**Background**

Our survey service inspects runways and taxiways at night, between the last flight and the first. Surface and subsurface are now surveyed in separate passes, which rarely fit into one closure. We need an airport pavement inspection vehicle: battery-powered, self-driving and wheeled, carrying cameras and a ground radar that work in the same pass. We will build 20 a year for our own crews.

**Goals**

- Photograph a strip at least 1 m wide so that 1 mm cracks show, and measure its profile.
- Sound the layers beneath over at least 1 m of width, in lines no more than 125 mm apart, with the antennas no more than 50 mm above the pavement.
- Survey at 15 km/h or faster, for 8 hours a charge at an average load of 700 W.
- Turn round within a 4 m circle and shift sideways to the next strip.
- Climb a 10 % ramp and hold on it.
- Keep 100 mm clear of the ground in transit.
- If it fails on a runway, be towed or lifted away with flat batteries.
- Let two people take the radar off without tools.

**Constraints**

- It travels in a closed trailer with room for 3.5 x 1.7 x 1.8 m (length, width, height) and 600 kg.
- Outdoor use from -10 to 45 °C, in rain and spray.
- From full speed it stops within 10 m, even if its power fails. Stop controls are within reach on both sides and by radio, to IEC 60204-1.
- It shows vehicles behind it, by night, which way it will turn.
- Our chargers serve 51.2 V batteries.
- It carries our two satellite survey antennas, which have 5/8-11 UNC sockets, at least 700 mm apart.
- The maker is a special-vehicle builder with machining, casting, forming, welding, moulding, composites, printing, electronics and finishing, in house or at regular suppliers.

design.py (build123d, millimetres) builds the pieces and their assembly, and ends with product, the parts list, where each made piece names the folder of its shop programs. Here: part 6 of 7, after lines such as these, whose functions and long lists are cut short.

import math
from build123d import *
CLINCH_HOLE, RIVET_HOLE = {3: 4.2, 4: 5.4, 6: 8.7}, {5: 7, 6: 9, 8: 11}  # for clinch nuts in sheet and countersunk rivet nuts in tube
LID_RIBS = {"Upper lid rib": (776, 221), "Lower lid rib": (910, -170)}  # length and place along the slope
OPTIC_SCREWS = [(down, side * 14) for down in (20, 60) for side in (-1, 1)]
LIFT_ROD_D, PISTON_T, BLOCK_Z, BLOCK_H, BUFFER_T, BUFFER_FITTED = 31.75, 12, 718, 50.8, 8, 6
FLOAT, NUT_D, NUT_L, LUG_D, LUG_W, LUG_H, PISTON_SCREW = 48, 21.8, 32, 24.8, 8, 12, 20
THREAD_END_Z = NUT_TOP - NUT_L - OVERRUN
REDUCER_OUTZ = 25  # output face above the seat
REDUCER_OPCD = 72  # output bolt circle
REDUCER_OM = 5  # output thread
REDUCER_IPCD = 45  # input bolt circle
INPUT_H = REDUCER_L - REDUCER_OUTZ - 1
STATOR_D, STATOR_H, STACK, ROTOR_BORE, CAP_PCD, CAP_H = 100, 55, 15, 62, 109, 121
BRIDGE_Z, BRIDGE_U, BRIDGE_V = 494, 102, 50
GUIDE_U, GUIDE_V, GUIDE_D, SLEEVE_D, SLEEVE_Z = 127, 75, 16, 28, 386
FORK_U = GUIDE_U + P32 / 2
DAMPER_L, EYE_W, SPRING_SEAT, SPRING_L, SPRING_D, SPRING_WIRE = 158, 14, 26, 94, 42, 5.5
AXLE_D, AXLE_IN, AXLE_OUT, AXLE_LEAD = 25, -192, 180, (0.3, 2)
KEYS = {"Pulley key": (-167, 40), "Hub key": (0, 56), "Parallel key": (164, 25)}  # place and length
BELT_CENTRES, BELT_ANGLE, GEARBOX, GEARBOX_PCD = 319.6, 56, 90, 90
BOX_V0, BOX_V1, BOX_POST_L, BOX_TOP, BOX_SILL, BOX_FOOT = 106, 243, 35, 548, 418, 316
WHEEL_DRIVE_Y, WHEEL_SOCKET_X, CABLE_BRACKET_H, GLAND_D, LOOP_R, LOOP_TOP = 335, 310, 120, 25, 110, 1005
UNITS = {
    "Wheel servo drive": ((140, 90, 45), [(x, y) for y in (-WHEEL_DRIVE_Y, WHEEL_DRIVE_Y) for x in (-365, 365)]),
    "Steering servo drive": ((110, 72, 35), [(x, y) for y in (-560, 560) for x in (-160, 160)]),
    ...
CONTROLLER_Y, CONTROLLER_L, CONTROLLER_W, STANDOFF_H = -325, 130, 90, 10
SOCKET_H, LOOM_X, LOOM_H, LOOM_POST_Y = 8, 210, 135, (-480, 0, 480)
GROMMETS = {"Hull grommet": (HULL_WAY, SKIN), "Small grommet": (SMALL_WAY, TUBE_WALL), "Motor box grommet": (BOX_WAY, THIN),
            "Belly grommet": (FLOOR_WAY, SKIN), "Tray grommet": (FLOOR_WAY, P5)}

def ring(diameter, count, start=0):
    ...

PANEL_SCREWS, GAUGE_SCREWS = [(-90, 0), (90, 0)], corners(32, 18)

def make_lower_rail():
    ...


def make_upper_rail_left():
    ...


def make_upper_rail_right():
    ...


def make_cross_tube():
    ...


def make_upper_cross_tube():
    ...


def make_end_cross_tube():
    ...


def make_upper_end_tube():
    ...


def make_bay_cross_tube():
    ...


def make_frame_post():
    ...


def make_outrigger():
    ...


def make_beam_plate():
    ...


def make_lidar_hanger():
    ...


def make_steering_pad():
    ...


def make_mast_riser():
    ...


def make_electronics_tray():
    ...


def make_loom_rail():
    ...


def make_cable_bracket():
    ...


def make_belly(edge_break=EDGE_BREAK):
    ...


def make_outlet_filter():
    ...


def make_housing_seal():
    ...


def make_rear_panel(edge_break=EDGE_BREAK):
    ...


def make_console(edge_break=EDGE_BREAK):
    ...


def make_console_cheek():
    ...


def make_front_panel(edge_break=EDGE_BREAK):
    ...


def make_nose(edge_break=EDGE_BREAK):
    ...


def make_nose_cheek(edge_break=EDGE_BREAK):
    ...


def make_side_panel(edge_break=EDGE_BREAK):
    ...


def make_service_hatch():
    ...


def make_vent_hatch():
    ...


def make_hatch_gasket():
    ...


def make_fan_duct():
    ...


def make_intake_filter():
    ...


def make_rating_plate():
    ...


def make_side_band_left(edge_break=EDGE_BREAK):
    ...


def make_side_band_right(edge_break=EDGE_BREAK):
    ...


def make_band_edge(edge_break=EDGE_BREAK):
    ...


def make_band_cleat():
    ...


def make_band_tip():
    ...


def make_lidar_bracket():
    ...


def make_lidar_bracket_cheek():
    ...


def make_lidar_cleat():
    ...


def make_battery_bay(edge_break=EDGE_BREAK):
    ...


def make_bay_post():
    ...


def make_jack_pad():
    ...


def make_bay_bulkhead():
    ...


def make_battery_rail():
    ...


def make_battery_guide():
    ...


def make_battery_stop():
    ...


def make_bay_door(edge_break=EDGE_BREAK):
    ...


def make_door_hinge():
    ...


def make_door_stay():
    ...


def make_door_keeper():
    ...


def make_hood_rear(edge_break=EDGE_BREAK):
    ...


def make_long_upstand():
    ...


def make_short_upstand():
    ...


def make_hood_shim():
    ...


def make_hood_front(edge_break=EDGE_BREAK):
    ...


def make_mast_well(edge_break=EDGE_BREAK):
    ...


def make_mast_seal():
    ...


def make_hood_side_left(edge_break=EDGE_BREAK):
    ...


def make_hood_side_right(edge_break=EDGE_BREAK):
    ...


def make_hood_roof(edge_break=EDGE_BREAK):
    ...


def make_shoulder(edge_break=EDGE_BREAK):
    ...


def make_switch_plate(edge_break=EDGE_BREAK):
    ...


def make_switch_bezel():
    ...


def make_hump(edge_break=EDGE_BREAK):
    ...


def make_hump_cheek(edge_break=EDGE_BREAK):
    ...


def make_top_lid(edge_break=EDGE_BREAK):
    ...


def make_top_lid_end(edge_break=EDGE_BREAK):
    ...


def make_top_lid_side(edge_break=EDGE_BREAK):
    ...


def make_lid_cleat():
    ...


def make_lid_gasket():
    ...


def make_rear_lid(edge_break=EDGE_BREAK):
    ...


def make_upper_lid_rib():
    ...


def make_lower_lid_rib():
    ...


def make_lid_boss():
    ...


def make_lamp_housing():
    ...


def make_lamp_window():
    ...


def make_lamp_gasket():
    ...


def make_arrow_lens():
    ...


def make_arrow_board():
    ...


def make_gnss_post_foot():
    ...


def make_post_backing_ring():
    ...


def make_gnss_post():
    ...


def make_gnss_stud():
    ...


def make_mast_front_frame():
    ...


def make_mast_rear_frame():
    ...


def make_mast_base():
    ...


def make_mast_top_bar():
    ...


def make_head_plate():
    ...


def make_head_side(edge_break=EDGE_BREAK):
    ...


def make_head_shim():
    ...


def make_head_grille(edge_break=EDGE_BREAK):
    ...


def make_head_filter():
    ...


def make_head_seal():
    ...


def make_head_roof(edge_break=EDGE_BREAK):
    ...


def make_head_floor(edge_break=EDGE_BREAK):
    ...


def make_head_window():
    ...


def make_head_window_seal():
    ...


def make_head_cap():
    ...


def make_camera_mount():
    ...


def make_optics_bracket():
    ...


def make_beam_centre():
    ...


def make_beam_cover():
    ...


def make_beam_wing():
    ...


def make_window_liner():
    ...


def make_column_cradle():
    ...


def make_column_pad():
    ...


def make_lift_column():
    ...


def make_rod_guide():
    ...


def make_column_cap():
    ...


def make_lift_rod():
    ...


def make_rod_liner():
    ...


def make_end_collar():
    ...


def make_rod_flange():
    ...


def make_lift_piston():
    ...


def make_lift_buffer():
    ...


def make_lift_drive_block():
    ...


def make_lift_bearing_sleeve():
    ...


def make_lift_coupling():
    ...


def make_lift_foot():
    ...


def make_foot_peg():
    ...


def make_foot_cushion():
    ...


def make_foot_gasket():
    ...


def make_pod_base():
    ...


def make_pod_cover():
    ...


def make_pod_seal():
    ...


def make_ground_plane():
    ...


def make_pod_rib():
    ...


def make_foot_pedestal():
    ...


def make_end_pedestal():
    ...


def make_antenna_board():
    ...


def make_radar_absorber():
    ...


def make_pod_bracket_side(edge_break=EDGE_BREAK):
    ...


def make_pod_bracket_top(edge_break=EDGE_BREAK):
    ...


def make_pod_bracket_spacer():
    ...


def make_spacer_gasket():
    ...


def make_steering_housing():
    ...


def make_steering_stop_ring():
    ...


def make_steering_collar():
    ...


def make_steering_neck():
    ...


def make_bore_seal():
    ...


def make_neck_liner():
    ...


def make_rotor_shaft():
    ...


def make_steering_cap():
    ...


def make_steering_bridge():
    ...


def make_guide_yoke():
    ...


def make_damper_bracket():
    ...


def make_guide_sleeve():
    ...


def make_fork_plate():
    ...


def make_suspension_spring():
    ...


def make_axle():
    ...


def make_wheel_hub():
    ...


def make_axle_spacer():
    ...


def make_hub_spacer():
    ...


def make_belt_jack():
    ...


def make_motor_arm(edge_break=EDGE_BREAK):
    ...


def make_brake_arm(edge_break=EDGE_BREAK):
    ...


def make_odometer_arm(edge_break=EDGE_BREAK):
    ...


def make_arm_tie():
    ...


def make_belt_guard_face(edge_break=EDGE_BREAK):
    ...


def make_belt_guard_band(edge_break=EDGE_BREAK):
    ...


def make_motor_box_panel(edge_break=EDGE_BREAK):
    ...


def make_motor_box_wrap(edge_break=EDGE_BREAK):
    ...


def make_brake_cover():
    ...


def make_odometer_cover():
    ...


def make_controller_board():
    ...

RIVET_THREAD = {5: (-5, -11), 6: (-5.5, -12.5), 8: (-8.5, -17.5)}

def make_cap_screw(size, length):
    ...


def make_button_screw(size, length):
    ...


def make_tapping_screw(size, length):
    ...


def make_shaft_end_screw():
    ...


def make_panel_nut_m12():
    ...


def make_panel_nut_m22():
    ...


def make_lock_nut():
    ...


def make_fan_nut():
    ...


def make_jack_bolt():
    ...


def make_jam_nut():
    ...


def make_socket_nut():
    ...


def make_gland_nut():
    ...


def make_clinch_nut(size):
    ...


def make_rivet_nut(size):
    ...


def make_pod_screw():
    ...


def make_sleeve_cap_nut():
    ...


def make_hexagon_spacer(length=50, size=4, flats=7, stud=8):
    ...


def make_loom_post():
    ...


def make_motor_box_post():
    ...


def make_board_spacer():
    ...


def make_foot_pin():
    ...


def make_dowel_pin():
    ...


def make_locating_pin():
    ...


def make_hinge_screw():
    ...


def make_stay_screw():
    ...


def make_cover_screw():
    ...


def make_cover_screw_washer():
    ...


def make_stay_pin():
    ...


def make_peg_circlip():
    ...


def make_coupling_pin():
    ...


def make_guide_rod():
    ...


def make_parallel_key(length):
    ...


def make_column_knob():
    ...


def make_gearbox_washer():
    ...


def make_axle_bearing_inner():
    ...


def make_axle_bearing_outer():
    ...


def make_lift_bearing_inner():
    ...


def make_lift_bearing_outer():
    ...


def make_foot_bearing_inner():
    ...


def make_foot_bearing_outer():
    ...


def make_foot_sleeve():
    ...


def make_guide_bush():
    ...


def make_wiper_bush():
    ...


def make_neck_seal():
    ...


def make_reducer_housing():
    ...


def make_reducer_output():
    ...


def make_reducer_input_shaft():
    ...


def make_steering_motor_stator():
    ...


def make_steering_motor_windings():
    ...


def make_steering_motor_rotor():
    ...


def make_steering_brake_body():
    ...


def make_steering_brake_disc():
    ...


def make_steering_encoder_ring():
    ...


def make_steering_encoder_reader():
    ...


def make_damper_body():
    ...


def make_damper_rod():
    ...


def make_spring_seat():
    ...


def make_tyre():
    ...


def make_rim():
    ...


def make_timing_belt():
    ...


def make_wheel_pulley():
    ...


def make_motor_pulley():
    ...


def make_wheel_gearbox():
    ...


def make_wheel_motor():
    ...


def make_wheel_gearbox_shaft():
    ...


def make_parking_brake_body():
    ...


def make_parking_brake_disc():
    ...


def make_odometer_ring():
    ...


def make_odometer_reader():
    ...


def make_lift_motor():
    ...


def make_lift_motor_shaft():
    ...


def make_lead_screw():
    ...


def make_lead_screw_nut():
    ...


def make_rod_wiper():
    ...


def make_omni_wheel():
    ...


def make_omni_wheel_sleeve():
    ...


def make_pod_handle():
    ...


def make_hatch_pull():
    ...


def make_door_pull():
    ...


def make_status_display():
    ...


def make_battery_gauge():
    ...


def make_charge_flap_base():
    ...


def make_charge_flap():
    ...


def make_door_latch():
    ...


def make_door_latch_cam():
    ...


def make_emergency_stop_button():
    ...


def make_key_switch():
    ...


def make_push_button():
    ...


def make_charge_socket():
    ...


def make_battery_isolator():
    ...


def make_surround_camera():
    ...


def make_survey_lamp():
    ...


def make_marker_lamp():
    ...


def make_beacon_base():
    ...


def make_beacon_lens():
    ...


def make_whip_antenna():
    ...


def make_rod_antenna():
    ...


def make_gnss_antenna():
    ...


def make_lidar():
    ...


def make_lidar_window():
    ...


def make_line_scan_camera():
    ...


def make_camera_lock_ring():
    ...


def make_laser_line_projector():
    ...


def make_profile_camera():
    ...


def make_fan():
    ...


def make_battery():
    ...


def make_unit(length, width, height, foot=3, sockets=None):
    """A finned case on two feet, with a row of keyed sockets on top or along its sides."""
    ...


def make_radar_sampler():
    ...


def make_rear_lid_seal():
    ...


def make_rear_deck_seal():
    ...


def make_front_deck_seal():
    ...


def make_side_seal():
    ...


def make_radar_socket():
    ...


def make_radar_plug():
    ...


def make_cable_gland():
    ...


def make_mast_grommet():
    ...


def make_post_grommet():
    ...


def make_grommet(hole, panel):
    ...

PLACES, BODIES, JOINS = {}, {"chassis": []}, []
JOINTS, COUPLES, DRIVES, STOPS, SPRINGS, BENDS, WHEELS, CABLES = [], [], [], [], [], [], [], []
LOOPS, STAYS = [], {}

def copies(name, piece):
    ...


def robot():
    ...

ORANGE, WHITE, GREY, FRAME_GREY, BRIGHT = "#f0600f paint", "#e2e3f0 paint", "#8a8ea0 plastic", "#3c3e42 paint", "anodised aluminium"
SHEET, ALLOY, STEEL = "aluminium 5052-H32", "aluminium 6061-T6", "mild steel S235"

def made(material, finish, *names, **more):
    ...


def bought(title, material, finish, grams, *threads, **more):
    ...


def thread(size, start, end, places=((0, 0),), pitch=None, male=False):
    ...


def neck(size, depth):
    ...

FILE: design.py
def parts_list():
    reducer = "strain wave reducer, hollow unit 32, 100 to 1, 137 N m, bore 36"
    torque_motor = "frameless torque motor 100 x 15, bore 62, 2.4 N m, 48 V, Hall sensors"
    gearmotor = "servo gear motor 48 V 1200 W, 28 N m at 400 rpm after its 8 to 1 planetary gearbox, with encoder and spring-applied brake of 4 N m, 3 kJ a stop"
    lift_motor = "planetary gear motor 24 V 60 W, 52 mm, 225 rpm, 2.2 N m, with Hall encoder"
    lead_screw = "lead screw Tr16x4 x 327 with machined ends and bronze nut with two lugs"
    damper = "coil-over damper 158 mm between eyes, stroke 42, with end buffers"
    wheel, omni = "wheel 16x6.50-8, pneumatic block tread tyre on alloy rim, 4 x 100", "double omni wheel 127 mm with ball bearings"
    steering_brake, parking_brake = "hollow spring-applied brake 3 N m, 24 V, bore 60", "slim spring-applied brake 20 N m, 24 V, bore 25"
    encoder, odometer = "absolute multi-turn ring encoder, bore 60, 18 bit", "incremental wheel encoder, keyed pole wheel for a 25 shaft with pick-up, 5 V, 25600 counts"
    lidar, beacon = "lidar, 16 channels, 360 degrees, 12 V 9 W", "amber LED beacon 24 V 8 W"
    inlet = "charging socket 22 mm, 58 V 30 A, two auxiliary poles of 10 A, with a cover on a torque hinge"
    cover_screw = "low head shoulder screw M4, shoulder 5 x 5, with captive EPDM washer and locking patch, stainless"
    pivot, latch = "spherical plain bearing GE15C, 15 x 26 x 12, stainless, PTFE lined", "snap-in flush pull 126 x 34 with quarter-turn cam latch and detent"
    units = {"Wheel servo drive": ("servo drive 48 V 30 A, 75 A peak, CAN, with brake output, quick-stop input and safe torque off", 700),
             "Steering servo drive": ("servo drive 48 V 15 A, 40 A peak, CAN, with brake output, quick-stop input and safe torque off", 380),
             "Navigation computer": ("fanless computer 24 V 60 W", 3200), "Recording computer": ("fanless computer with disks 24 V 90 W", 4000),
             "Converter 24 V": ("isolated DC converter 48 V to 24 V, 600 W, with fused outputs", 1100), "Converter 12 V": ("isolated DC converter 48 V to 12 V, 200 W, with fused outputs", 700),
             "Main fuse": ("covered fuse block 80 V with fuses of 300 A, 50 A and 10 A", 280), "Precharge and brake chopper": ("precharge relay and brake chopper module 48 V, 200 A peak", 350),
             "Contactor": ("DC contactor 350 A with mirror contact, 24 V coil with suppressor", 430), "Bus block": ("fused distribution block 48 V, 9 switched and 4 unswitched ways", 650),
             "Inertial unit": ("inertial measuring unit 12 V 1 W", 110), "Safety relay": ("two-channel safety relay 24 V, three instant and three off-delayed contacts, feedback loop", 380),
             "Precharge timer": ("on-delay timer relay 24 V, 0.1 to 10 s, 8 A contact", 90),
             "Brake release relay": ("relay and diode module 24 V 10 A, two supply inputs, eight outputs", 240),
             "Stop relay": ("safety contact module, two force-guided relays in series, 24 V coils, 30 V 20 A", 190),
             "Trigger and light driver": ("trigger splitter and light controller 12 V, three RS-422 outputs, two gated 2 A outputs with their own supply input", 260),
             "Braking resistor": ("aluminium-clad braking resistor 0.3 ohm, 15 kJ a stop, with thermal cut-out", 750),
             "Lift driver": ("two-channel DC motor driver 24 V 10 A, CAN, with current limit and separate logic supply", 200), "GNSS receiver": ("dual-antenna RTK GNSS receiver 12 V 4 W", 500),
             "Network switch": ("Ethernet switch, 14 ports with 12 V feed, 12 V 8 W", 480), "Radio router": ("4G, Wi-Fi and UHF radio router 12 V 10 W", 420),
             "Radio stop receiver": ("UHF safety radio receiver 24 V 3 W, two force-guided contacts that open after 0.5 s without signal, sold with its hand-held sender", 250)}
    screws = {"Cap screw": "ISO4762", "Button screw": "ISO7380", "Tapping screw": "TAPPING"}
    screw_finish = lambda name: "zinc flake steel" if " 12.9," in name else "zinc steel" if " 10.9," in name else "stainless steel"
    return {
        **made(STEEL, FRAME_GREY, "Lower rail", "Upper rail left", "Upper rail right", "Cross tube", "End cross tube", "Bay cross tube", "Frame post", "Outrigger",
               "Upper cross tube", "Upper end tube", "Beam plate", "Lidar hanger", "Steering pad", "Mast riser"),
        **made(STEEL, ORANGE, "Battery bay", "Battery rail", "Bay bulkhead", "Battery guide", "Battery stop", "Bay post", "Jack pad"),
        **made("structural steel S355", "zinc steel", "Steering stop ring"),
        **made("stainless steel 304", ORANGE, "Door hinge"),
        **made("stainless steel 304", "stainless steel", "Door stay", "Rod liner", "Hub spacer"),
        **made(SHEET, ORANGE, "Belly", "Rear panel", "Console", "Console cheek", "Front panel", "Nose", "Nose cheek", "Side panel", "Service hatch", "Vent hatch", "Bay door",
               "Hood rear", "Hood front", "Hood side left", "Hood side right", "Hood roof", "Shoulder", "Hump", "Hump cheek", "Mast well", "Head grille"),
        **made(SHEET, WHITE, "Side band left", "Side band right", "Band edge", "Lidar bracket", "Lidar bracket cheek", "Switch plate", "Top lid", "Top lid end", "Top lid side", "Rear lid", "Head side",
               "Head roof", "Head floor", "Beam cover", "Belt guard face", "Belt guard band", "Motor box panel", "Motor box wrap"),
        **made(SHEET, BRIGHT, "Electronics tray", "Loom rail", "Pod bracket side", "Pod bracket top", "Post backing ring", "Rating plate", "Cable bracket", "Switch bezel",
               "Hood shim", "Head shim"),
        **made(SHEET, "aluminium", "Ground plane"),
        **made(ALLOY, "aluminium", "Pod rib", "Foot pedestal", "End pedestal", *LID_RIBS),
        **made(ALLOY, ORANGE, "Lid cleat", "Lid boss", "Long upstand", "Short upstand"),
        **made(ALLOY, WHITE, "Band cleat", "Band tip", "Lidar cleat", "Optics bracket", "GNSS post foot", "GNSS post", "Mast rear frame", "Mast base", "Mast top bar", "Head plate", "Head cap",
               "Beam centre", "Beam wing", "Column cradle", "Column pad", "Lift column"),
        **made(ALLOY, WHITE, "Mast front frame", inside=ORANGE),
        **made(ALLOY, BRIGHT, "Steering housing", "Steering collar", "Steering neck", "Rotor shaft", "Steering bridge", "Guide yoke", "Damper bracket", "Fork plate", "Wheel hub",
               "Axle spacer", "Motor arm", "Brake arm", "Odometer arm", "Arm tie", "Lift drive block", "Lift bearing sleeve", "Lift foot", "Belt jack", "Pod bracket spacer"),
        **made(ALLOY, BRIGHT, "GNSS stud", threads=thread(15.875, 8, 21, pitch=25.4 / 11, male=True)),
        **made(ALLOY, BRIGHT, "Camera mount", threads=thread(42, 0, 12, pitch=1)),
        **made("stainless steel 303", "stainless steel", "Guide sleeve", threads=thread(24, BRIDGE_Z - SLEEVE_Z + 19, BRIDGE_Z - SLEEVE_Z + 32, pitch=1.5, male=True)),
        **made("structural steel S355", "chrome", "Lift rod", "Rod flange"),
        **made("stainless steel 303", "stainless steel", "Lift coupling", "End collar", "Foot peg"),
        **made("steel C45", "nickel", "Axle"),
        **made("spring steel", "black paint", "Suspension spring"),
        **made("PA12", "#e2e3f0 plastic", "Brake cover", "Odometer cover", "Column cap"),
        **made("PA12", "#f0600f plastic", "Window liner"),
        **made("PA12", "black plastic", "Steering cap", "Neck liner", "Fan duct", "Door keeper"),
        **made("PA12", "#4a1408 plastic", "Lamp housing"),
        **made("resin", "#ff9a28 plastic", "Arrow lens"),
        **made("acetal (POM)", "white plastic", "Rod guide", "Lift piston"),
        **made("acrylic", "clear", "Lamp window", "Head window"),
        **made("foam", "black foam", "Radar absorber", "Intake filter", "Outlet filter"),
        **made("felt", "black felt", "Head filter"),
        **made("rubber EPDM", "black rubber", "Lamp gasket", "Head window seal", "Hatch gasket", "Housing seal", "Bore seal", "Lift buffer"),
        **made("foam", "#d0d2dc foam", "Lid gasket", "Mast seal"),  # closed-cell EPDM
        **made("rubber EPDM", "#e8e9f4 rubber", "Pod seal", "Head seal", "Foot gasket", "Spacer gasket", "Foot cushion"),
        **made("ASA", "#e8e9f4 plastic", "Pod cover"),
        **made("ASA", GREY, "Pod base"),
        **made("FR4", "green", "Controller board", "Antenna board"),
        **made("FR4", "black", "Arrow board"),
        **{name: {"bought": standard + name.removeprefix(kind).split(",")[0], "finish": screw_finish(name)}
           for name in PLACES for kind, standard in screws.items() if name.startswith(kind)},
        "Lock nut": {"bought": "ISO7040 M8"},
        "Fan nut": {"bought": "ISO10511 M4"},
        "Jack bolt": {"bought": "ISO4017 M6x35"},
        "Jam nut": {"bought": "ISO4032 M6"},
        "Gearbox washer": {"bought": "ISO7089 M6", "finish": "stainless steel"},
        "Radar socket": bought("panel socket M16, 12 poles, IP67, with sealing ring", "brass", "nickel", 16, thread(16, 0, -8, pitch=1.5, male=True), thread(15, 3, 11, pitch=1, male=True)),
        "Radar plug": bought("keyed cable plug, 12 poles, IP67, with locking ring", "PA6", "#d0d2dc plastic", 22, thread(15, 3, 11.6, pitch=1)),
        "Socket nut": bought("lock nut M16x1.5", "brass", "nickel", 3, thread(16, 0, 3, pitch=1.5)),
        **{f"Clinch nut M{size}": {"bought": f"CLINCH M{size}"} for size in CLINCH_HOLE},
        **{f"Rivet nut M{size}": bought(f"blind rivet nut M{size}, countersunk head, knurled, steel", "steel", "zinc steel", grams, thread(size, *RIVET_THREAD[size]))
           for size, grams in zip(RIVET_HOLE, (2, 3.5, 6))},
        "Pod screw": bought("flanged button screw ISO 7380-2 M4 x 10 with nylon locking patch", "steel", "black steel", 1.6, thread(4, 0, -10, male=True)),
        "Foot pin": bought("push-button ball lock pin 8 x 32, stainless", "stainless steel", "stainless steel", 26),
        "Dowel pin": bought("dowel pin ISO 8734, 6 m6 x 20, stainless", "stainless steel", "stainless steel", 4.4),
        "Locating pin": bought("locating pin 6 x 14 with M5 stud and locking patch, hardened", "steel", "black steel", 4, thread(REDUCER_OM, 0, -6, male=True)),
        "Hinge screw": bought("low head shoulder screw M6, shoulder 8 x 12, with locking patch, stainless", "stainless steel", "stainless steel", 10, thread(6, 0, -11, male=True)),
        "Stay screw": bought("low head shoulder screw M6, shoulder 8 x 8, with locking patch, stainless", "stainless steel", "stainless steel", 7, thread(6, 0, -6, male=True)),
        "Stay pin": bought("slotted spring pin ISO 8752, 6 x 22, stainless", "stainless spring steel 301", "stainless steel", 3),
        "Cover screw": bought(cover_screw, "stainless steel", "stainless steel", 2.5, thread(4, 0, -8, male=True)),
        "Cover screw washer": bought(cover_screw, "rubber EPDM", "#d0d2dc rubber", 0.1),
        "Band screw": bought("flanged button screw ISO 7380-2 M4 x 10 with nylon locking patch, stainless", "stainless steel", "stainless steel", 1.6, thread(4, 0, -10, male=True)),
        "Cable gland": bought("cable gland M25 x 1.5, cable 9 to 17 mm, nylon, IP68", "PA6", "#d0d2dc plastic", 19, thread(GLAND_D, 0, -9, pitch=1.5, male=True)),
        "Gland nut": bought("gland lock nut M25 x 1.5, nylon", "PA6", "#d0d2dc plastic", 3, thread(GLAND_D, 0, 6, pitch=1.5)),
        "Rod wiper": bought("rod wiper seal 31.75 x 41.3 x 5, NBR", "rubber NBR", "black rubber", 4),
        "Peg circlip": bought("circlip DIN 471, 15 x 1, stainless", "stainless spring steel 301", "stainless steel", 0.8, flexible=True),
        "Foot sleeve": bought("spacer sleeve 10 x 6.4 x 5, stainless", "stainless steel", "stainless steel", 1.8),
        "Foot bearing inner": bought(pivot, "stainless steel", "stainless steel", 15),
        "Foot bearing outer": bought(pivot, "stainless steel", "stainless steel", 12),
        "Camera lock ring": bought("knurled lock ring M42x1", "aluminium", "black paint", 8, thread(42, 0, 4, pitch=1)),
        "Coupling pin": bought("slotted spring pin ISO 8752, 4 x 20", "spring steel", "oiled spring steel", 1.2),
        **{f"{name} {part}": {"bought": f"BEARING {size}"} for name, size in (("Axle bearing", 6205), ("Lift bearing", 6201)) for part in ("inner", "outer")},
        "Shaft end screw": bought("socket screw M8 with captive 31 mm washer and locking patch", "steel", "zinc steel", 19, thread(8, 0, -14, male=True)),
        "Panel nut M12": bought("panel nut M12x1", "brass", "nickel", 2, thread(12, 0, 3, pitch=1)),
        "Panel nut M22": bought("panel nut M22x1", "brass", "nickel", 7, thread(22, 0, 4, pitch=1)),
        "Sleeve cap nut": bought("blanking cap M24x1.5", "stainless steel", "stainless steel", 50, thread(24, 0, 14, pitch=1.5)),
        "Hexagon spacer": bought("male-female hexagon standoff M4 x 50 + 8, stainless", "stainless steel", "stainless steel", 16, thread(4, 0, -8, male=True), thread(4, 40, 50)),
        "Motor box post": bought("male-female hexagon standoff M4 x 35 + 8, stainless", "stainless steel", "stainless steel", 11, thread(4, 0, -8, male=True), thread(4, BOX_POST_L - 10, BOX_POST_L)),
        "Loom post": bought("male-female hexagon pillar M6 x 135 + 10, stainless", "stainless steel", "stainless steel", 90, thread(6, 0, -10, male=True), thread(6, LOOM_H - 12, LOOM_H)),
        "Board spacer": bought("male-female hexagon standoff M3 x 10 + 6", "brass", "nickel", 2, thread(3, 0, -6, male=True), thread(3, 2.5, STANDOFF_H)),
        **{name: bought(f"parallel key DIN6885 A 8 x 7 x {length}, steel C45", "steel C45", "steel", round(0.42 * length)) for name, (_, length) in KEYS.items()},
        "Column knob": bought("knob with M6 stud", "stainless steel", "stainless steel", 40, thread(6, 0, -10, male=True)),
        "Guide rod": bought("hardened and chromed shaft 16 h6 x 170", "hardened shaft steel", "chrome", 268),
        "Guide bush": bought("wrapped bush 16 x 18 x 20, PTFE lined", "bronze", "bronze", 8),
        "Wiper bush": bought("flanged bush 16 x 18 x 25, PTFE lined, with wiper", "bronze", "nickel", 28),
        "Neck seal": bought("shaft seal 90 x 110 x 8, NBR", "rubber NBR", "black rubber", 40),
        "Reducer housing": bought(reducer, "alloy steel", "steel", 3060),
        "Reducer output": bought(reducer, "bearing steel", "steel", 900, thread(5, REDUCER_OUTZ, REDUCER_OUTZ - 7.5, ring(REDUCER_OPCD, 12))),
        "Reducer input shaft": bought(reducer, "alloy steel", "steel", 400, thread(4, -INPUT_H, 4.5 - INPUT_H, ring(REDUCER_IPCD, 6))),
        "Steering motor stator": bought(torque_motor, "laminated silicon steel", "steel", 330),
        "Steering motor windings": bought(torque_motor, "copper", "copper", 80),
        "Steering motor rotor": bought(torque_motor, "steel ring with neodymium magnets", "nickel", 145),
        "Steering brake body": bought(steering_brake, "steel", "zinc steel", 560),
        "Steering brake disc": bought(steering_brake, "steel", "black steel", 110),
        "Steering encoder ring": bought(encoder, "steel", "black steel", 70),
        "Steering encoder reader": bought(encoder, "aluminium", "green", 45, thread(3, CAP_H, CAP_H - 4, ring(84, 2, 90))),
        "Damper body": bought(damper, "aluminium", "black paint", 130),
        "Damper rod": bought(damper, "steel", "black steel", 140, thread(24, 11, SPRING_SEAT + 4, pitch=1.5, male=True)),
        "Spring seat": bought("screw-on spring seat M24x1.5, thread lock", "aluminium", "black paint", 22, thread(24, SPRING_SEAT - 9, SPRING_SEAT + 4, pitch=1.5)),
        "Tyre": bought(wheel, "rubber", "black rubber", 3400),
        "Rim": bought(wheel, "aluminium", "aluminium", 2000),
        "Timing belt": bought("timing belt, carbon cord, 8 mm pitch, 30 wide, endless, 880 long, 110 teeth", "rubber", "black rubber", 125, flexible=True),
        "Wheel pulley": bought("timing pulley 8M, 36 teeth, 30 mm belt, bore 25, keyway, steel", "steel C45", "zinc steel", 1600),
        "Motor pulley": bought("timing pulley 8M, 24 teeth, 30 mm belt, bore 22, keyway", "aluminium 6061", "aluminium", 220),
        "Wheel motor": bought(gearmotor, "aluminium", "black paint", 4400),
        "Wheel gearbox": bought(gearmotor, "steel", "aluminium", 2500, thread(6, 0, 13, ring(GEARBOX_PCD, 4, 45))),
        "Wheel gearbox shaft": bought(gearmotor, "alloy steel", "steel", 640, thread(8, AXLE_IN + FORK_U, AXLE_IN + FORK_U + 17)),
        "Parking brake body": bought(parking_brake, "steel", "zinc steel", 1500),
        "Parking brake disc": bought(parking_brake, "steel", "black steel", 370),
        "Odometer ring": bought(odometer, "steel", "black steel", 365),
        "Odometer reader": bought(odometer, "aluminium", "black paint", 30),
        "Lift motor": bought(lift_motor, "steel", "zinc steel", 780, thread(4, 0, 11, ring(42, 2))),
        "Lift motor shaft": bought(lift_motor, "steel", "steel", 42),
        "Lead screw": bought(lead_screw, "steel C45", "steel", 425, thread(16, THREAD_END_Z, BLOCK_Z - BUFFER_T, pitch=4, male=True)),
        "Lead screw nut": bought(lead_screw, "bronze", "bronze", 50, thread(16, 0, -NUT_L, pitch=4)),
        "Omni wheel": bought(omni, "PA6", "black rubber", 520),
        "Omni wheel sleeve": bought(omni, "steel", "steel", 40),
        "Pod handle": bought("bridge handle 132 mm centres, aluminium", "aluminium", "black paint", 300),
        "Hatch pull": bought("snap-in flush pull 126 x 34 for 3 mm panels", "ABS", "chrome", 14),
        "Door pull": bought("snap-in flush pull 126 x 34 for 2 mm panels", "ABS", "chrome", 14),
        "Door latch": bought(latch, "PA6-GF30", "chrome", 22),
        "Door latch cam": bought(latch, "zinc", "chrome", 20),
        "Status display": bought("snap-in serial LCD panel display 5 V 0.5 W", "ABS", "#8fd8b4 plastic", 45),
        "Battery gauge": bought("battery gauge 48 V with brass inserts", "ABS", "black plastic", 36, thread(3, 0, -5, GAUGE_SCREWS)),
        "Emergency stop button": bought("compact one-piece emergency stop, low mushroom head, two NC contacts, 24 V 3 A", "PA6", "#d8202c plastic", 60, neck(22, 34)),
        "Key switch": bought("key switch 22 mm, three positions, 24 V 2 A", "zinc", "chrome", 60, neck(22, 28)),
        "Power button": bought("latching push button 22 mm, red, three contacts, 60 V 1 A", "stainless steel", "#e04038 plastic", 35, neck(22, 26)),
        "Push button": bought("push button 22 mm, 24 V 2 A", "stainless steel", "stainless steel", 35, neck(22, 26)),
        "Charge socket": bought(inlet, "PA6", "black plastic", 30, neck(22, 26)),
        "Charge flap base": bought(inlet, "aluminium", ORANGE, 34),
        "Charge flap": bought(inlet, "aluminium", ORANGE, 60),
        "Battery isolator": bought("rotary switch 22 mm for the packs' isolating contactors", "PA6", "#d0d2dc plastic", 60, neck(22, 30)),
        "Surround camera": bought("flush camera M12, 12 V 1 W", "aluminium", "black plastic", 12, neck(12, 22)),
        "Survey lamp": bought("LED lamp with line optic, 12 V 10 W, M22", "aluminium", "aluminium", 50, neck(22, 30)),
        "Marker lamp": bought("LED marker lamp 24 V 1 W", "PC", "#f4f0a8 plastic", 50, neck(12, 12)),
        "Beacon base": bought(beacon, "PC", "white plastic", 220, neck(12, 14)),
        "Beacon lens": bought(beacon, "PC", "#ffa424 plastic", 60),
        "Whip antenna": bought("UHF whip antenna 700 mm, bulkhead mount", "stainless steel", "stainless steel", 190, neck(12, 14)),
        "Rod antenna": bought("glass-fibre 4G and Wi-Fi antenna 308 mm, bulkhead mount", "glass-fibre laminate", "#dcd6de plastic", 110, neck(12, 14)),
        "GNSS antenna": bought("GNSS survey antenna 155 mm, 5/8-11 socket, TNC", "ASA", "#e2e3f0 plastic", 420, thread(15.875, 0, 20, pitch=25.4 / 11)),
        "Lidar": bought(lidar, "aluminium", "aluminium", 780, thread(5, 0, -10, [(0, -36), (0, 36)])),
        "Lidar window": bought(lidar, "PC", "#1c5fb0 plastic", 50),
        "Line scan camera": bought("line scan camera 4096 pixels with lens, 12 V 5 W", "aluminium", "black paint", 380, thread(42, 0, -12, pitch=1, male=True)),
        "Laser line projector": bought("laser line projector 12 V 15 W", "aluminium", "black paint", 480, thread(4, 0, -10.5, OPTIC_SCREWS)),
        "Profile camera": bought("3D profile camera with filter and lens, 12 V 8 W", "aluminium", "black paint", 420, thread(4, 0, -10.5, OPTIC_SCREWS)),
        "Fan": bought("fan 80 x 25, 24 V 3 W, IP68", "PBT", "black plastic", 85),
        "Battery": bought("lithium iron phosphate battery 51.2 V 80 Ah with protection, thermistor and isolating contactor", "steel", "#2c3038 paint", 37000),
        "Radar sampler": bought("12-channel ground radar pulser and sampler, 24 V 40 W", "aluminium", "aluminium", 2200),
        "Rear lid seal": bought("self-adhesive hollow seal 12 x 16, EPDM, joined to a ring", "rubber EPDM", "black rubber", 170),
        "Post grommet": bought("oval rubber grommet for a 5 mm cable", "rubber EPDM", "#d0d2dc rubber", 3),
        "Mast grommet": bought("split sealing grommet for six cables in a 25.5 mm hole", "rubber EPDM", "#d0d2dc rubber", 9),
        "Rear deck seal": bought("self-adhesive EPDM sponge strip 12 x 3, 1018 long", "foam", "black foam", 7),
        "Front deck seal": bought("self-adhesive EPDM sponge strip 12 x 3, 428 long", "foam", "black foam", 3),
        "Side seal": bought("EPDM sponge edge seal for 2 mm sheet, 4.5 high, 1702 long", "foam", "black foam", 3),
        **{name: bought(f"rubber grommet for a {hole} mm hole", "rubber EPDM", "#d0d2dc rubber", round(hole / 8)) for name, (hole, _) in GROMMETS.items()},
        **{name: bought(title, "aluminium", "#44474e paint", grams) for name, (title, grams) in units.items()},
    }


if __name__ == "__main__":
    order = robot()
    assembly = Compound(children=[
        *copies("Lower rail", make_lower_rail()),  # Lower rail
        *copies("End cross tube", make_end_cross_tube()),  # End cross tube
        *copies("Cross tube", make_cross_tube()),  # Cross tube
        *copies("Bay cross tube", make_bay_cross_tube()),  # Bay cross tube
        *copies("Steering pad", make_steering_pad()),  # Steering pad
        *copies("Outrigger", make_outrigger()),  # Outrigger
        *copies("Beam plate", make_beam_plate()),  # Beam plate
        *copies("Frame post", make_frame_post()),  # Frame post
        *copies("Upper rail left", make_upper_rail_left()),  # Upper rail left
        *copies("Lidar hanger", make_lidar_hanger()),  # Lidar hanger
        *copies("Upper rail right", make_upper_rail_right()),  # Upper rail right
        *copies("Upper end tube", make_upper_end_tube()),  # Upper end tube
        *copies("Upper cross tube", make_upper_cross_tube()),  # Upper cross tube
        *copies("Mast riser", make_mast_riser()),  # Mast riser
        *copies("Rivet nut M5", make_rivet_nut(5)),  # Rivet nut M5
        *copies("Rivet nut M6", make_rivet_nut(6)),  # Rivet nut M6
        *copies("Belly", make_belly()),  # Belly
        *copies("Belly grommet", make_grommet(*GROMMETS["Belly grommet"])),  # Belly grommet
        *copies("Outlet filter", make_outlet_filter()),  # Outlet filter
        *copies("Housing seal", make_housing_seal()),  # Housing seal
        *copies("Button screw M5x16, thread lock", make_button_screw(5, 16)),  # Button screw M5x16, thread lock
        *copies("Battery bay", make_battery_bay()),  # Battery bay
        *copies("Clinch nut M4", make_clinch_nut(4)),  # Clinch nut M4
        *copies("Battery rail", make_battery_rail()),  # Battery rail
        *copies("Battery guide", make_battery_guide()),  # Battery guide
        *copies("Battery stop", make_battery_stop()),  # Battery stop
        *copies("Bay bulkhead", make_bay_bulkhead()),  # Bay bulkhead
        *copies("Bay post", make_bay_post()),  # Bay post
        *copies("Jack pad", make_jack_pad()),  # Jack pad
        *copies("Door stay", make_door_stay()),  # Door stay
        *copies("Stay pin", make_stay_pin()),  # Stay pin
        *copies("Cap screw M6x20, thread lock", make_cap_screw(6, 20)),  # Cap screw M6x20, thread lock
        *copies("Steering bridge", make_steering_bridge()),  # Steering bridge
        *copies("Dowel pin", make_dowel_pin()),  # Dowel pin
        *copies("Guide yoke", make_guide_yoke()),  # Guide yoke
        *copies("Guide sleeve", make_guide_sleeve()),  # Guide sleeve
        *copies("Wiper bush", make_wiper_bush()),  # Wiper bush
        *copies("Guide bush", make_guide_bush()),  # Guide bush
        *copies("Sleeve cap nut", make_sleeve_cap_nut()),  # Sleeve cap nut
        *copies("Cap screw M8x35 10.9, thread lock", make_cap_screw(8, 35)),  # Cap screw M8x35 10.9, thread lock
        *copies("Steering housing", make_steering_housing()),  # Steering housing
        *copies("Steering motor stator", make_steering_motor_stator()),  # Steering motor stator
        *copies("Steering motor windings", make_steering_motor_windings()),  # Steering motor windings
        *copies("Reducer housing", make_reducer_housing()),  # Reducer housing
        *copies("Reducer output", make_reducer_output()),  # Reducer output
        *copies("Reducer input shaft", make_reducer_input_shaft()),  # Reducer input shaft
        *copies("Locating pin", make_locating_pin()),  # Locating pin
        *copies("Steering stop ring", make_steering_stop_ring()),  # Steering stop ring
        *copies("Steering neck", make_steering_neck()),  # Steering neck
        *copies("Bore seal", make_bore_seal()),  # Bore seal
        *copies("Cap screw M5x50 12.9, thread lock", make_cap_screw(5, 50)),  # Cap screw M5x50 12.9, thread lock
        *copies("Steering collar", make_steering_collar()),  # Steering collar
        *copies("Cap screw M5x30, thread lock", make_cap_screw(5, 30)),  # Cap screw M5x30, thread lock
        *copies("Neck seal", make_neck_seal()),  # Neck seal
        *copies("Neck liner", make_neck_liner()),  # Neck liner
        *copies("Rotor shaft", make_rotor_shaft()),  # Rotor shaft
        *copies("Cap screw M4x8, thread lock", make_cap_screw(4, 8)),  # Cap screw M4x8, thread lock
        *copies("Steering motor rotor", make_steering_motor_rotor()),  # Steering motor rotor
        *copies("Steering brake body", make_steering_brake_body()),  # Steering brake body
        *copies("Steering brake disc", make_steering_brake_disc()),  # Steering brake disc
        *copies("Cap screw M4x12, thread lock", make_cap_screw(4, 12)),  # Cap screw M4x12, thread lock
        *copies("Steering encoder ring", make_steering_encoder_ring()),  # Steering encoder ring
        *copies("Steering cap", make_steering_cap()),  # Steering cap
        *copies("Steering encoder reader", make_steering_encoder_reader()),  # Steering encoder reader
        *copies("Cap screw M3x6, thread lock", make_cap_screw(3, 6)),  # Cap screw M3x6, thread lock
        *copies("Cap screw M4x16, thread lock", make_cap_screw(4, 16)),  # Cap screw M4x16, thread lock
        *copies("Axle", make_axle()),  # Axle
        *copies("Hub key", make_parallel_key(KEYS["Hub key"][1])),  # Hub key
        *copies("Wheel hub", make_wheel_hub()),  # Wheel hub
        *copies("Tyre", make_tyre()),  # Tyre
        *copies("Rim", make_rim()),  # Rim
        *copies("Cap screw M10x25, thread lock", make_cap_screw(10, 25)),  # Cap screw M10x25, thread lock
        *copies("Axle spacer", make_axle_spacer()),  # Axle spacer
        *copies("Hub spacer", make_hub_spacer()),  # Hub spacer
        *copies("Fork plate", make_fork_plate()),  # Fork plate
        *copies("Axle bearing outer", make_axle_bearing_outer()),  # Axle bearing outer
        *copies("Axle bearing inner", make_axle_bearing_inner()),  # Axle bearing inner
        *copies("Guide rod", make_guide_rod()),  # Guide rod
        *copies("Pulley key", make_parallel_key(KEYS["Pulley key"][1])),  # Pulley key
        *copies("Parallel key", make_parallel_key(KEYS["Parallel key"][1])),  # Parallel key
        *copies("Motor arm", make_motor_arm()),  # Motor arm
        *copies("Wheel motor", make_wheel_motor()),  # Wheel motor
        *copies("Wheel gearbox", make_wheel_gearbox()),  # Wheel gearbox
        *copies("Wheel gearbox shaft", make_wheel_gearbox_shaft()),  # Wheel gearbox shaft
        *copies("Gearbox washer", make_gearbox_washer()),  # Gearbox washer
        *copies("Belt jack", make_belt_jack()),  # Belt jack
        *copies("Button screw M6x20, thread lock", make_button_screw(6, 20)),  # Button screw M6x20, thread lock
        *copies("Jack bolt", make_jack_bolt()),  # Jack bolt
        *copies("Jam nut", make_jam_nut()),  # Jam nut
        *copies("Brake arm", make_brake_arm()),  # Brake arm
        *copies("Arm tie", make_arm_tie()),  # Arm tie
        *copies("Wheel pulley", make_wheel_pulley()),  # Wheel pulley
        *copies("Motor pulley", make_motor_pulley()),  # Motor pulley
        *copies("Timing belt", make_timing_belt()),  # Timing belt
        *copies("Shaft end screw", make_shaft_end_screw()),  # Shaft end screw
        *copies("Parking brake body", make_parking_brake_body()),  # Parking brake body
        *copies("Parking brake disc", make_parking_brake_disc()),  # Parking brake disc
        *copies("Brake cover", make_brake_cover()),  # Brake cover
        *copies("Button screw M4x10, thread lock", make_button_screw(4, 10)),  # Button screw M4x10, thread lock
        *copies("Hexagon spacer", make_hexagon_spacer()),  # Hexagon spacer
        *copies("Belt guard face", make_belt_guard_face()),  # Belt guard face
        *copies("Belt guard band", make_belt_guard_band()),  # Belt guard band
        *copies("Button screw M4x8, thread lock", make_button_screw(4, 8)),  # Button screw M4x8, thread lock
        *copies("Motor box wrap", make_motor_box_wrap()),  # Motor box wrap
        *copies("Motor box panel", make_motor_box_panel()),  # Motor box panel
        *copies("Motor box grommet", make_grommet(*GROMMETS["Motor box grommet"])),  # Motor box grommet
        *copies("Motor box post", make_motor_box_post()),  # Motor box post
        *copies("Button screw M5x10, thread lock", make_button_screw(5, 10)),  # Button screw M5x10, thread lock
        *copies("Damper body", make_damper_body()),  # Damper body
        *copies("Damper rod", make_damper_rod()),  # Damper rod
        *copies("Suspension spring", make_suspension_spring()),  # Suspension spring
        *copies("Spring seat", make_spring_seat()),  # Spring seat
        *copies("Damper bracket", make_damper_bracket()),  # Damper bracket
        *copies("Button screw M8x45, thread lock", make_button_screw(8, 45)),  # Button screw M8x45, thread lock
        *copies("Cap screw M8x55, thread lock", make_cap_screw(8, 55)),  # Cap screw M8x55, thread lock
        *copies("Button screw M8x35, thread lock", make_button_screw(8, 35)),  # Button screw M8x35, thread lock
        *copies("Cap screw M8x25, thread lock", make_cap_screw(8, 25)),  # Cap screw M8x25, thread lock
        *copies("Odometer arm", make_odometer_arm()),  # Odometer arm
        *copies("Odometer ring", make_odometer_ring()),  # Odometer ring
        *copies("Odometer reader", make_odometer_reader()),  # Odometer reader
        *copies("Cap screw M3x25, thread lock", make_cap_screw(3, 25)),  # Cap screw M3x25, thread lock
        *copies("Odometer cover", make_odometer_cover()),  # Odometer cover
        *copies("Battery", make_battery()),  # Battery
        *copies("Cap screw M8x20, nylon patch", make_cap_screw(8, 20)),  # Cap screw M8x20, nylon patch
        *copies("Electronics tray", make_electronics_tray()),  # Electronics tray
        *copies("Clinch nut M6", make_clinch_nut(6)),  # Clinch nut M6
        *copies("Tray grommet", make_grommet(*GROMMETS["Tray grommet"])),  # Tray grommet
        *copies("Wheel servo drive", make_unit(*UNITS["Wheel servo drive"][0])),  # Wheel servo drive
        *copies("Steering servo drive", make_unit(*UNITS["Steering servo drive"][0])),  # Steering servo drive
        *copies("Navigation computer", make_unit(*UNITS["Navigation computer"][0])),  # Navigation computer
        *copies("Recording computer", make_unit(*UNITS["Recording computer"][0])),  # Recording computer
        *copies("Converter 24 V", make_unit(*UNITS["Converter 24 V"][0])),  # Converter 24 V
        *copies("Converter 12 V", make_unit(*UNITS["Converter 12 V"][0])),  # Converter 12 V
        *copies("Main fuse", make_unit(*UNITS["Main fuse"][0])),  # Main fuse
        *copies("Precharge and brake chopper", make_unit(*UNITS["Precharge and brake chopper"][0])),  # Precharge and brake chopper
        *copies("Contactor", make_unit(*UNITS["Contactor"][0])),  # Contactor
        *copies("Bus block", make_unit(*UNITS["Bus block"][0])),  # Bus block
        *copies("Inertial unit", make_unit(*UNITS["Inertial unit"][0])),  # Inertial unit
        *copies("Safety relay", make_unit(*UNITS["Safety relay"][0])),  # Safety relay
        *copies("Precharge timer", make_unit(*UNITS["Precharge timer"][0])),  # Precharge timer
        *copies("Brake release relay", make_unit(*UNITS["Brake release relay"][0])),  # Brake release relay
        *copies("Stop relay", make_unit(*UNITS["Stop relay"][0])),  # Stop relay
        *copies("Trigger and light driver", make_unit(*UNITS["Trigger and light driver"][0])),  # Trigger and light driver
        *copies("Braking resistor", make_unit(*UNITS["Braking resistor"][0])),  # Braking resistor
        *copies("Lift driver", make_unit(*UNITS["Lift driver"][0])),  # Lift driver
        *copies("GNSS receiver", make_unit(*UNITS["GNSS receiver"][0])),  # GNSS receiver
        *copies("Network switch", make_unit(*UNITS["Network switch"][0])),  # Network switch
        *copies("Radio router", make_unit(*UNITS["Radio router"][0])),  # Radio router
        *copies("Radio stop receiver", make_unit(*UNITS["Radio stop receiver"][0])),  # Radio stop receiver
        *copies("Board spacer", make_board_spacer()),  # Board spacer
        *copies("Controller board", make_controller_board()),  # Controller board
        *copies("Loom post", make_loom_post()),  # Loom post
        *copies("Loom rail", make_loom_rail()),  # Loom rail
        *copies("Cable bracket", make_cable_bracket()),  # Cable bracket
        *copies("Cable gland", make_cable_gland()),  # Cable gland
        *copies("Gland nut", make_gland_nut()),  # Gland nut
        *copies("Button screw M6x12, thread lock", make_button_screw(6, 12)),  # Button screw M6x12, thread lock
        *copies("Rear panel", make_rear_panel()),  # Rear panel
        *copies("Console", make_console()),  # Console
        *copies("Console cheek", make_console_cheek()),  # Console cheek
        *copies("Power button", make_push_button()),  # Power button
        *copies("Panel nut M22", make_panel_nut_m22()),  # Panel nut M22
        *copies("Push button", make_push_button()),  # Push button
        *copies("Status display", make_status_display()),  # Status display
        *copies("Surround camera", make_surround_camera()),  # Surround camera
        *copies("Panel nut M12", make_panel_nut_m12()),  # Panel nut M12
        *copies("Hull grommet", make_grommet(*GROMMETS["Hull grommet"])),  # Hull grommet
        *copies("Whip antenna", make_whip_antenna()),  # Whip antenna
        *copies("GNSS post foot", make_gnss_post_foot()),  # GNSS post foot
        *copies("GNSS post", make_gnss_post()),  # GNSS post
        *copies("GNSS stud", make_gnss_stud()),  # GNSS stud
        *copies("Post grommet", make_post_grommet()),  # Post grommet
        *copies("Post backing ring", make_post_backing_ring()),  # Post backing ring
        *copies("Cap screw M5x12, thread lock", make_cap_screw(5, 12)),  # Cap screw M5x12, thread lock
        *copies("Lamp housing", make_lamp_housing()),  # Lamp housing
        *copies("Arrow board", make_arrow_board()),  # Arrow board
        *copies("Tapping screw 2.9x9.5", make_tapping_screw(2.9, 9.5)),  # Tapping screw 2.9x9.5
        *copies("Arrow lens", make_arrow_lens()),  # Arrow lens
        *copies("Lamp gasket", make_lamp_gasket()),  # Lamp gasket
        *copies("Lamp window", make_lamp_window()),  # Lamp window
        *copies("Tapping screw 2.9x13", make_tapping_screw(2.9, 13)),  # Tapping screw 2.9x13
        *copies("Service hatch", make_service_hatch()),  # Service hatch
        *copies("Hatch pull", make_hatch_pull()),  # Hatch pull
        *copies("Hatch gasket", make_hatch_gasket()),  # Hatch gasket
        *copies("Front panel", make_front_panel()),  # Front panel
        *copies("Nose cheek", make_nose_cheek()),  # Nose cheek
        *copies("Nose", make_nose()),  # Nose
        *copies("Door pull", make_door_pull()),  # Door pull
        *copies("Battery isolator", make_battery_isolator()),  # Battery isolator
        *copies("Battery gauge", make_battery_gauge()),  # Battery gauge
        *copies("Button screw M3x6, nylon patch", make_button_screw(3, 6)),  # Button screw M3x6, nylon patch
        *copies("Charge socket", make_charge_socket()),  # Charge socket
        *copies("Charge flap base", make_charge_flap_base()),  # Charge flap base
        *copies("Charge flap", make_charge_flap()),  # Charge flap
        *copies("Vent hatch", make_vent_hatch()),  # Vent hatch
        *copies("Intake filter", make_intake_filter()),  # Intake filter
        *copies("Fan duct", make_fan_duct()),  # Fan duct
        *copies("Fan", make_fan()),  # Fan
        *copies("Cap screw M4x60", make_cap_screw(4, 60)),  # Cap screw M4x60
        *copies("Fan nut", make_fan_nut()),  # Fan nut
        *copies("Side panel", make_side_panel()),  # Side panel
        *copies("Band cleat", make_band_cleat()),  # Band cleat
        *copies("Side seal", make_side_seal()),  # Side seal
        *copies("Rating plate", make_rating_plate()),  # Rating plate
        *copies("Door keeper", make_door_keeper()),  # Door keeper
        *copies("Button screw M5x20, thread lock", make_button_screw(5, 20)),  # Button screw M5x20, thread lock
        *copies("Lidar bracket", make_lidar_bracket()),  # Lidar bracket
        *copies("Lidar bracket cheek", make_lidar_bracket_cheek()),  # Lidar bracket cheek
        *copies("Lidar cleat", make_lidar_cleat()),  # Lidar cleat
        *copies("Band tip", make_band_tip()),  # Band tip
        *copies("Lidar", make_lidar()),  # Lidar
        *copies("Lidar window", make_lidar_window()),  # Lidar window
        *copies("Marker lamp", make_marker_lamp()),  # Marker lamp
        *copies("Rod antenna", make_rod_antenna()),  # Rod antenna
        *copies("Cap screw M5x20, thread lock", make_cap_screw(5, 20)),  # Cap screw M5x20, thread lock
        *copies("Front deck seal", make_front_deck_seal()),  # Front deck seal
        *copies("Rear deck seal", make_rear_deck_seal()),  # Rear deck seal
        *copies("Hood roof", make_hood_roof()),  # Hood roof
        *copies("Hood rear", make_hood_rear()),  # Hood rear
        *copies("Hood front", make_hood_front()),  # Hood front
        *copies("Hood side left", make_hood_side_left()),  # Hood side left
        *copies("Shoulder", make_shoulder()),  # Shoulder
        *copies("Hood side right", make_hood_side_right()),  # Hood side right
        *copies("Mast well", make_mast_well()),  # Mast well
        *copies("Hump cheek", make_hump_cheek()),  # Hump cheek
        *copies("Hump", make_hump()),  # Hump
        *copies("Lid cleat", make_lid_cleat()),  # Lid cleat
        *copies("Lid gasket", make_lid_gasket()),  # Lid gasket
        *copies("Mast seal", make_mast_seal()),  # Mast seal
        *copies("Beacon base", make_beacon_base()),  # Beacon base

        *copies("Beacon lens", make_beacon_lens()),  # Beacon lens
        *copies("Switch plate", make_switch_plate()),  # Switch plate
        *copies("Emergency stop button", make_emergency_stop_button()),  # Emergency stop button
        *copies("Key switch", make_key_switch()),  # Key switch
        *copies("Lid boss", make_lid_boss()),  # Lid boss
        *copies("Long upstand", make_long_upstand()),  # Long upstand
        *copies("Short upstand", make_short_upstand()),  # Short upstand
        *copies("Switch bezel", make_switch_bezel()),  # Switch bezel
        *copies("Hood shim", make_hood_shim()),  # Hood shim
        *copies("Rear lid seal", make_rear_lid_seal()),  # Rear lid seal
        *copies("Band edge", make_band_edge()),  # Band edge
        *copies("Side band left", make_side_band_left()),  # Side band left
        *copies("GNSS antenna", make_gnss_antenna()),  # GNSS antenna
        *copies("Bay door", make_bay_door()),  # Bay door
        *copies("Door hinge", make_door_hinge()),  # Door hinge
        *copies("Door latch", make_door_latch()),  # Door latch
        *copies("Door latch cam", make_door_latch_cam()),  # Door latch cam
        *copies("Hinge screw", make_hinge_screw()),  # Hinge screw
        *copies("Stay screw", make_stay_screw()),  # Stay screw
        *copies("Band screw", make_pod_screw()),  # Band screw
        *copies("Cover screw", make_cover_screw()),  # Cover screw
        *copies("Cover screw washer", make_cover_screw_washer()),  # Cover screw washer
        *copies("Side band right", make_side_band_right()),  # Side band right
        *copies("Beam centre", make_beam_centre()),  # Beam centre
        *copies("Beam wing", make_beam_wing()),  # Beam wing
        *copies("Column cradle", make_column_cradle()),  # Column cradle
        *copies("Window liner", make_window_liner()),  # Window liner
        *copies("Beam cover", make_beam_cover()),  # Beam cover
        *copies("Button screw M3x8, thread lock", make_button_screw(3, 8)),  # Button screw M3x8, thread lock
        *copies("Cap screw M8x22, thread lock", make_cap_screw(8, 22)),  # Cap screw M8x22, thread lock
        *copies("Lift drive block", make_lift_drive_block()),  # Lift drive block
        *copies("Lift bearing outer", make_lift_bearing_outer()),  # Lift bearing outer
        *copies("Lift bearing inner", make_lift_bearing_inner()),  # Lift bearing inner
        *copies("Lead screw", make_lead_screw()),  # Lead screw
        *copies("Lead screw nut", make_lead_screw_nut()),  # Lead screw nut
        *copies("Lift piston", make_lift_piston()),  # Lift piston
        *copies("Lift buffer", make_lift_buffer()),  # Lift buffer
        *copies("Lift rod", make_lift_rod()),  # Lift rod
        *copies("Rod flange", make_rod_flange()),  # Rod flange
        *copies("Rod liner", make_rod_liner()),  # Rod liner
        *copies("End collar", make_end_collar()),  # End collar
        *copies("Lift coupling", make_lift_coupling()),  # Lift coupling
        *copies("Lift bearing sleeve", make_lift_bearing_sleeve()),  # Lift bearing sleeve
        *copies("Lift motor", make_lift_motor()),  # Lift motor
        *copies("Lift motor shaft", make_lift_motor_shaft()),  # Lift motor shaft
        *copies("Coupling pin", make_coupling_pin()),  # Coupling pin
        *copies("Cap screw M4x60, thread lock", make_cap_screw(4, 60)),  # Cap screw M4x60, thread lock
        *copies("Lift column", make_lift_column()),  # Lift column
        *copies("Column pad", make_column_pad()),  # Column pad
        *copies("Small grommet", make_grommet(*GROMMETS["Small grommet"])),  # Small grommet
        *copies("Rod guide", make_rod_guide()),  # Rod guide
        *copies("Rod wiper", make_rod_wiper()),  # Rod wiper
        *copies("Column cap", make_column_cap()),  # Column cap
        *copies("Button screw M4x12, thread lock", make_button_screw(4, 12)),  # Button screw M4x12, thread lock
        *copies("Tapping screw 3.9x13", make_tapping_screw(3.9, 13)),  # Tapping screw 3.9x13
        *copies("Column knob", make_column_knob()),  # Column knob
        *copies("Cap screw M6x22, thread lock", make_cap_screw(6, 22)),  # Cap screw M6x22, thread lock
        *copies("Ground plane", make_ground_plane()),  # Ground plane
        *copies("Pod rib", make_pod_rib()),  # Pod rib
        *copies("Foot pedestal", make_foot_pedestal()),  # Foot pedestal
        *copies("End pedestal", make_end_pedestal()),  # End pedestal
        *copies("Rivet nut M8", make_rivet_nut(8)),  # Rivet nut M8
        *copies("Radar absorber", make_radar_absorber()),  # Radar absorber
        *copies("Antenna board", make_antenna_board()),  # Antenna board
        *copies("Radar sampler", make_radar_sampler()),  # Radar sampler
        *copies("Pod cover", make_pod_cover()),  # Pod cover
        *copies("Pod seal", make_pod_seal()),  # Pod seal
        *copies("Radar socket", make_radar_socket()),  # Radar socket
        *copies("Socket nut", make_socket_nut()),  # Socket nut
        *copies("Pod base", make_pod_base()),  # Pod base
        *copies("Pod screw", make_pod_screw()),  # Pod screw
        *copies("Foot sleeve", make_foot_sleeve()),  # Foot sleeve
        *copies("Foot gasket", make_foot_gasket()),  # Foot gasket
        *copies("Lift foot", make_lift_foot()),  # Lift foot
        *copies("Foot bearing outer", make_foot_bearing_outer()),  # Foot bearing outer
        *copies("Foot bearing inner", make_foot_bearing_inner()),  # Foot bearing inner
        *copies("Foot cushion", make_foot_cushion()),  # Foot cushion
        *copies("Foot peg", make_foot_peg()),  # Foot peg
        *copies("Peg circlip", make_peg_circlip()),  # Peg circlip
        *copies("Button screw M6x20, nylon patch", make_button_screw(6, 20)),  # Button screw M6x20, nylon patch
        *copies("Spacer gasket", make_spacer_gasket()),  # Spacer gasket
        *copies("Pod bracket top", make_pod_bracket_top()),  # Pod bracket top
        *copies("Pod bracket spacer", make_pod_bracket_spacer()),  # Pod bracket spacer
        *copies("Pod bracket side", make_pod_bracket_side()),  # Pod bracket side
        *copies("Omni wheel", make_omni_wheel()),  # Omni wheel
        *copies("Omni wheel sleeve", make_omni_wheel_sleeve()),  # Omni wheel sleeve
        *copies("Button screw M8x75", make_button_screw(8, 75)),  # Button screw M8x75
        *copies("Lock nut", make_lock_nut()),  # Lock nut
        *copies("Pod handle", make_pod_handle()),  # Pod handle
        *copies("Cap screw M8x55, nylon patch", make_cap_screw(8, 55)),  # Cap screw M8x55, nylon patch
        *copies("Radar plug", make_radar_plug()),  # Radar plug
        *copies("Foot pin", make_foot_pin()),  # Foot pin
        *copies("Mast base", make_mast_base()),  # Mast base
        *copies("Mast front frame", make_mast_front_frame()),  # Mast front frame
        *copies("Head plate", make_head_plate()),  # Head plate
        *copies("Optics bracket", make_optics_bracket()),  # Optics bracket
        *copies("Mast rear frame", make_mast_rear_frame()),  # Mast rear frame
        *copies("Mast top bar", make_mast_top_bar()),  # Mast top bar
        *copies("Cap screw M8x35, thread lock", make_cap_screw(8, 35)),  # Cap screw M8x35, thread lock
        *copies("Mast grommet", make_mast_grommet()),  # Mast grommet
        *copies("Head seal", make_head_seal()),  # Head seal
        *copies("Laser line projector", make_laser_line_projector()),  # Laser line projector
        *copies("Cap screw M4x25, thread lock", make_cap_screw(4, 25)),  # Cap screw M4x25, thread lock
        *copies("Profile camera", make_profile_camera()),  # Profile camera
        *copies("Head roof", make_head_roof()),  # Head roof
        *copies("Head side", make_head_side()),  # Head side
        *copies("Head shim", make_head_shim()),  # Head shim
        *copies("Head floor", make_head_floor()),  # Head floor
        *copies("Clinch nut M3", make_clinch_nut(3)),  # Clinch nut M3
        *copies("Head grille", make_head_grille()),  # Head grille
        *copies("Head filter", make_head_filter()),  # Head filter
        *copies("Head window seal", make_head_window_seal()),  # Head window seal
        *copies("Head window", make_head_window()),  # Head window
        *copies("Survey lamp", make_survey_lamp()),  # Survey lamp
        *copies("Head cap", make_head_cap()),  # Head cap
        *copies("Cap screw M5x8, thread lock", make_cap_screw(5, 8)),  # Cap screw M5x8, thread lock
        *copies("Line scan camera", make_line_scan_camera()),  # Line scan camera
        *copies("Camera lock ring", make_camera_lock_ring()),  # Camera lock ring
        *copies("Camera mount", make_camera_mount()),  # Camera mount
        *copies("Cap screw M8x40, thread lock", make_cap_screw(8, 40)),  # Cap screw M8x40, thread lock
        *copies("Rear lid", make_rear_lid()),  # Rear lid
        *copies("Upper lid rib", make_upper_lid_rib()),  # Upper lid rib
        *copies("Lower lid rib", make_lower_lid_rib()),  # Lower lid rib
        *copies("Top lid", make_top_lid()),  # Top lid
        *copies("Top lid end", make_top_lid_end()),  # Top lid end
        *copies("Top lid side", make_top_lid_side()),  # Top lid side
    ])
    steering = lambda *angles: {f"{end} {side} steering": angle for (end, side), angle in zip([(e, s) for e in ("front", "rear") for s in ("left", "right")], angles)}
    product = {
        "name": "airport pavement inspection robot",
        "yearly": 20,
        "pieces": parts_list(),
        "bodies": BODIES,
        "joins": JOINS,
        "joints": JOINTS,
        "loops": LOOPS,
        "couples": COUPLES,
        "drives": DRIVES,
        "stops": STOPS,
        "springs": SPRINGS,
        "bends": BENDS,
        # Each arm is centred on its axle and its dowel holes are reamed through into the fork plate; the arm's are then opened to a slip fit
        "tolerances": {"together": [["Fork plate", arm] for arm in ("Motor arm", "Brake arm", "Odometer arm")]},
        "rolls": {"along": [0, 1, 0], "wheels": WHEELS},
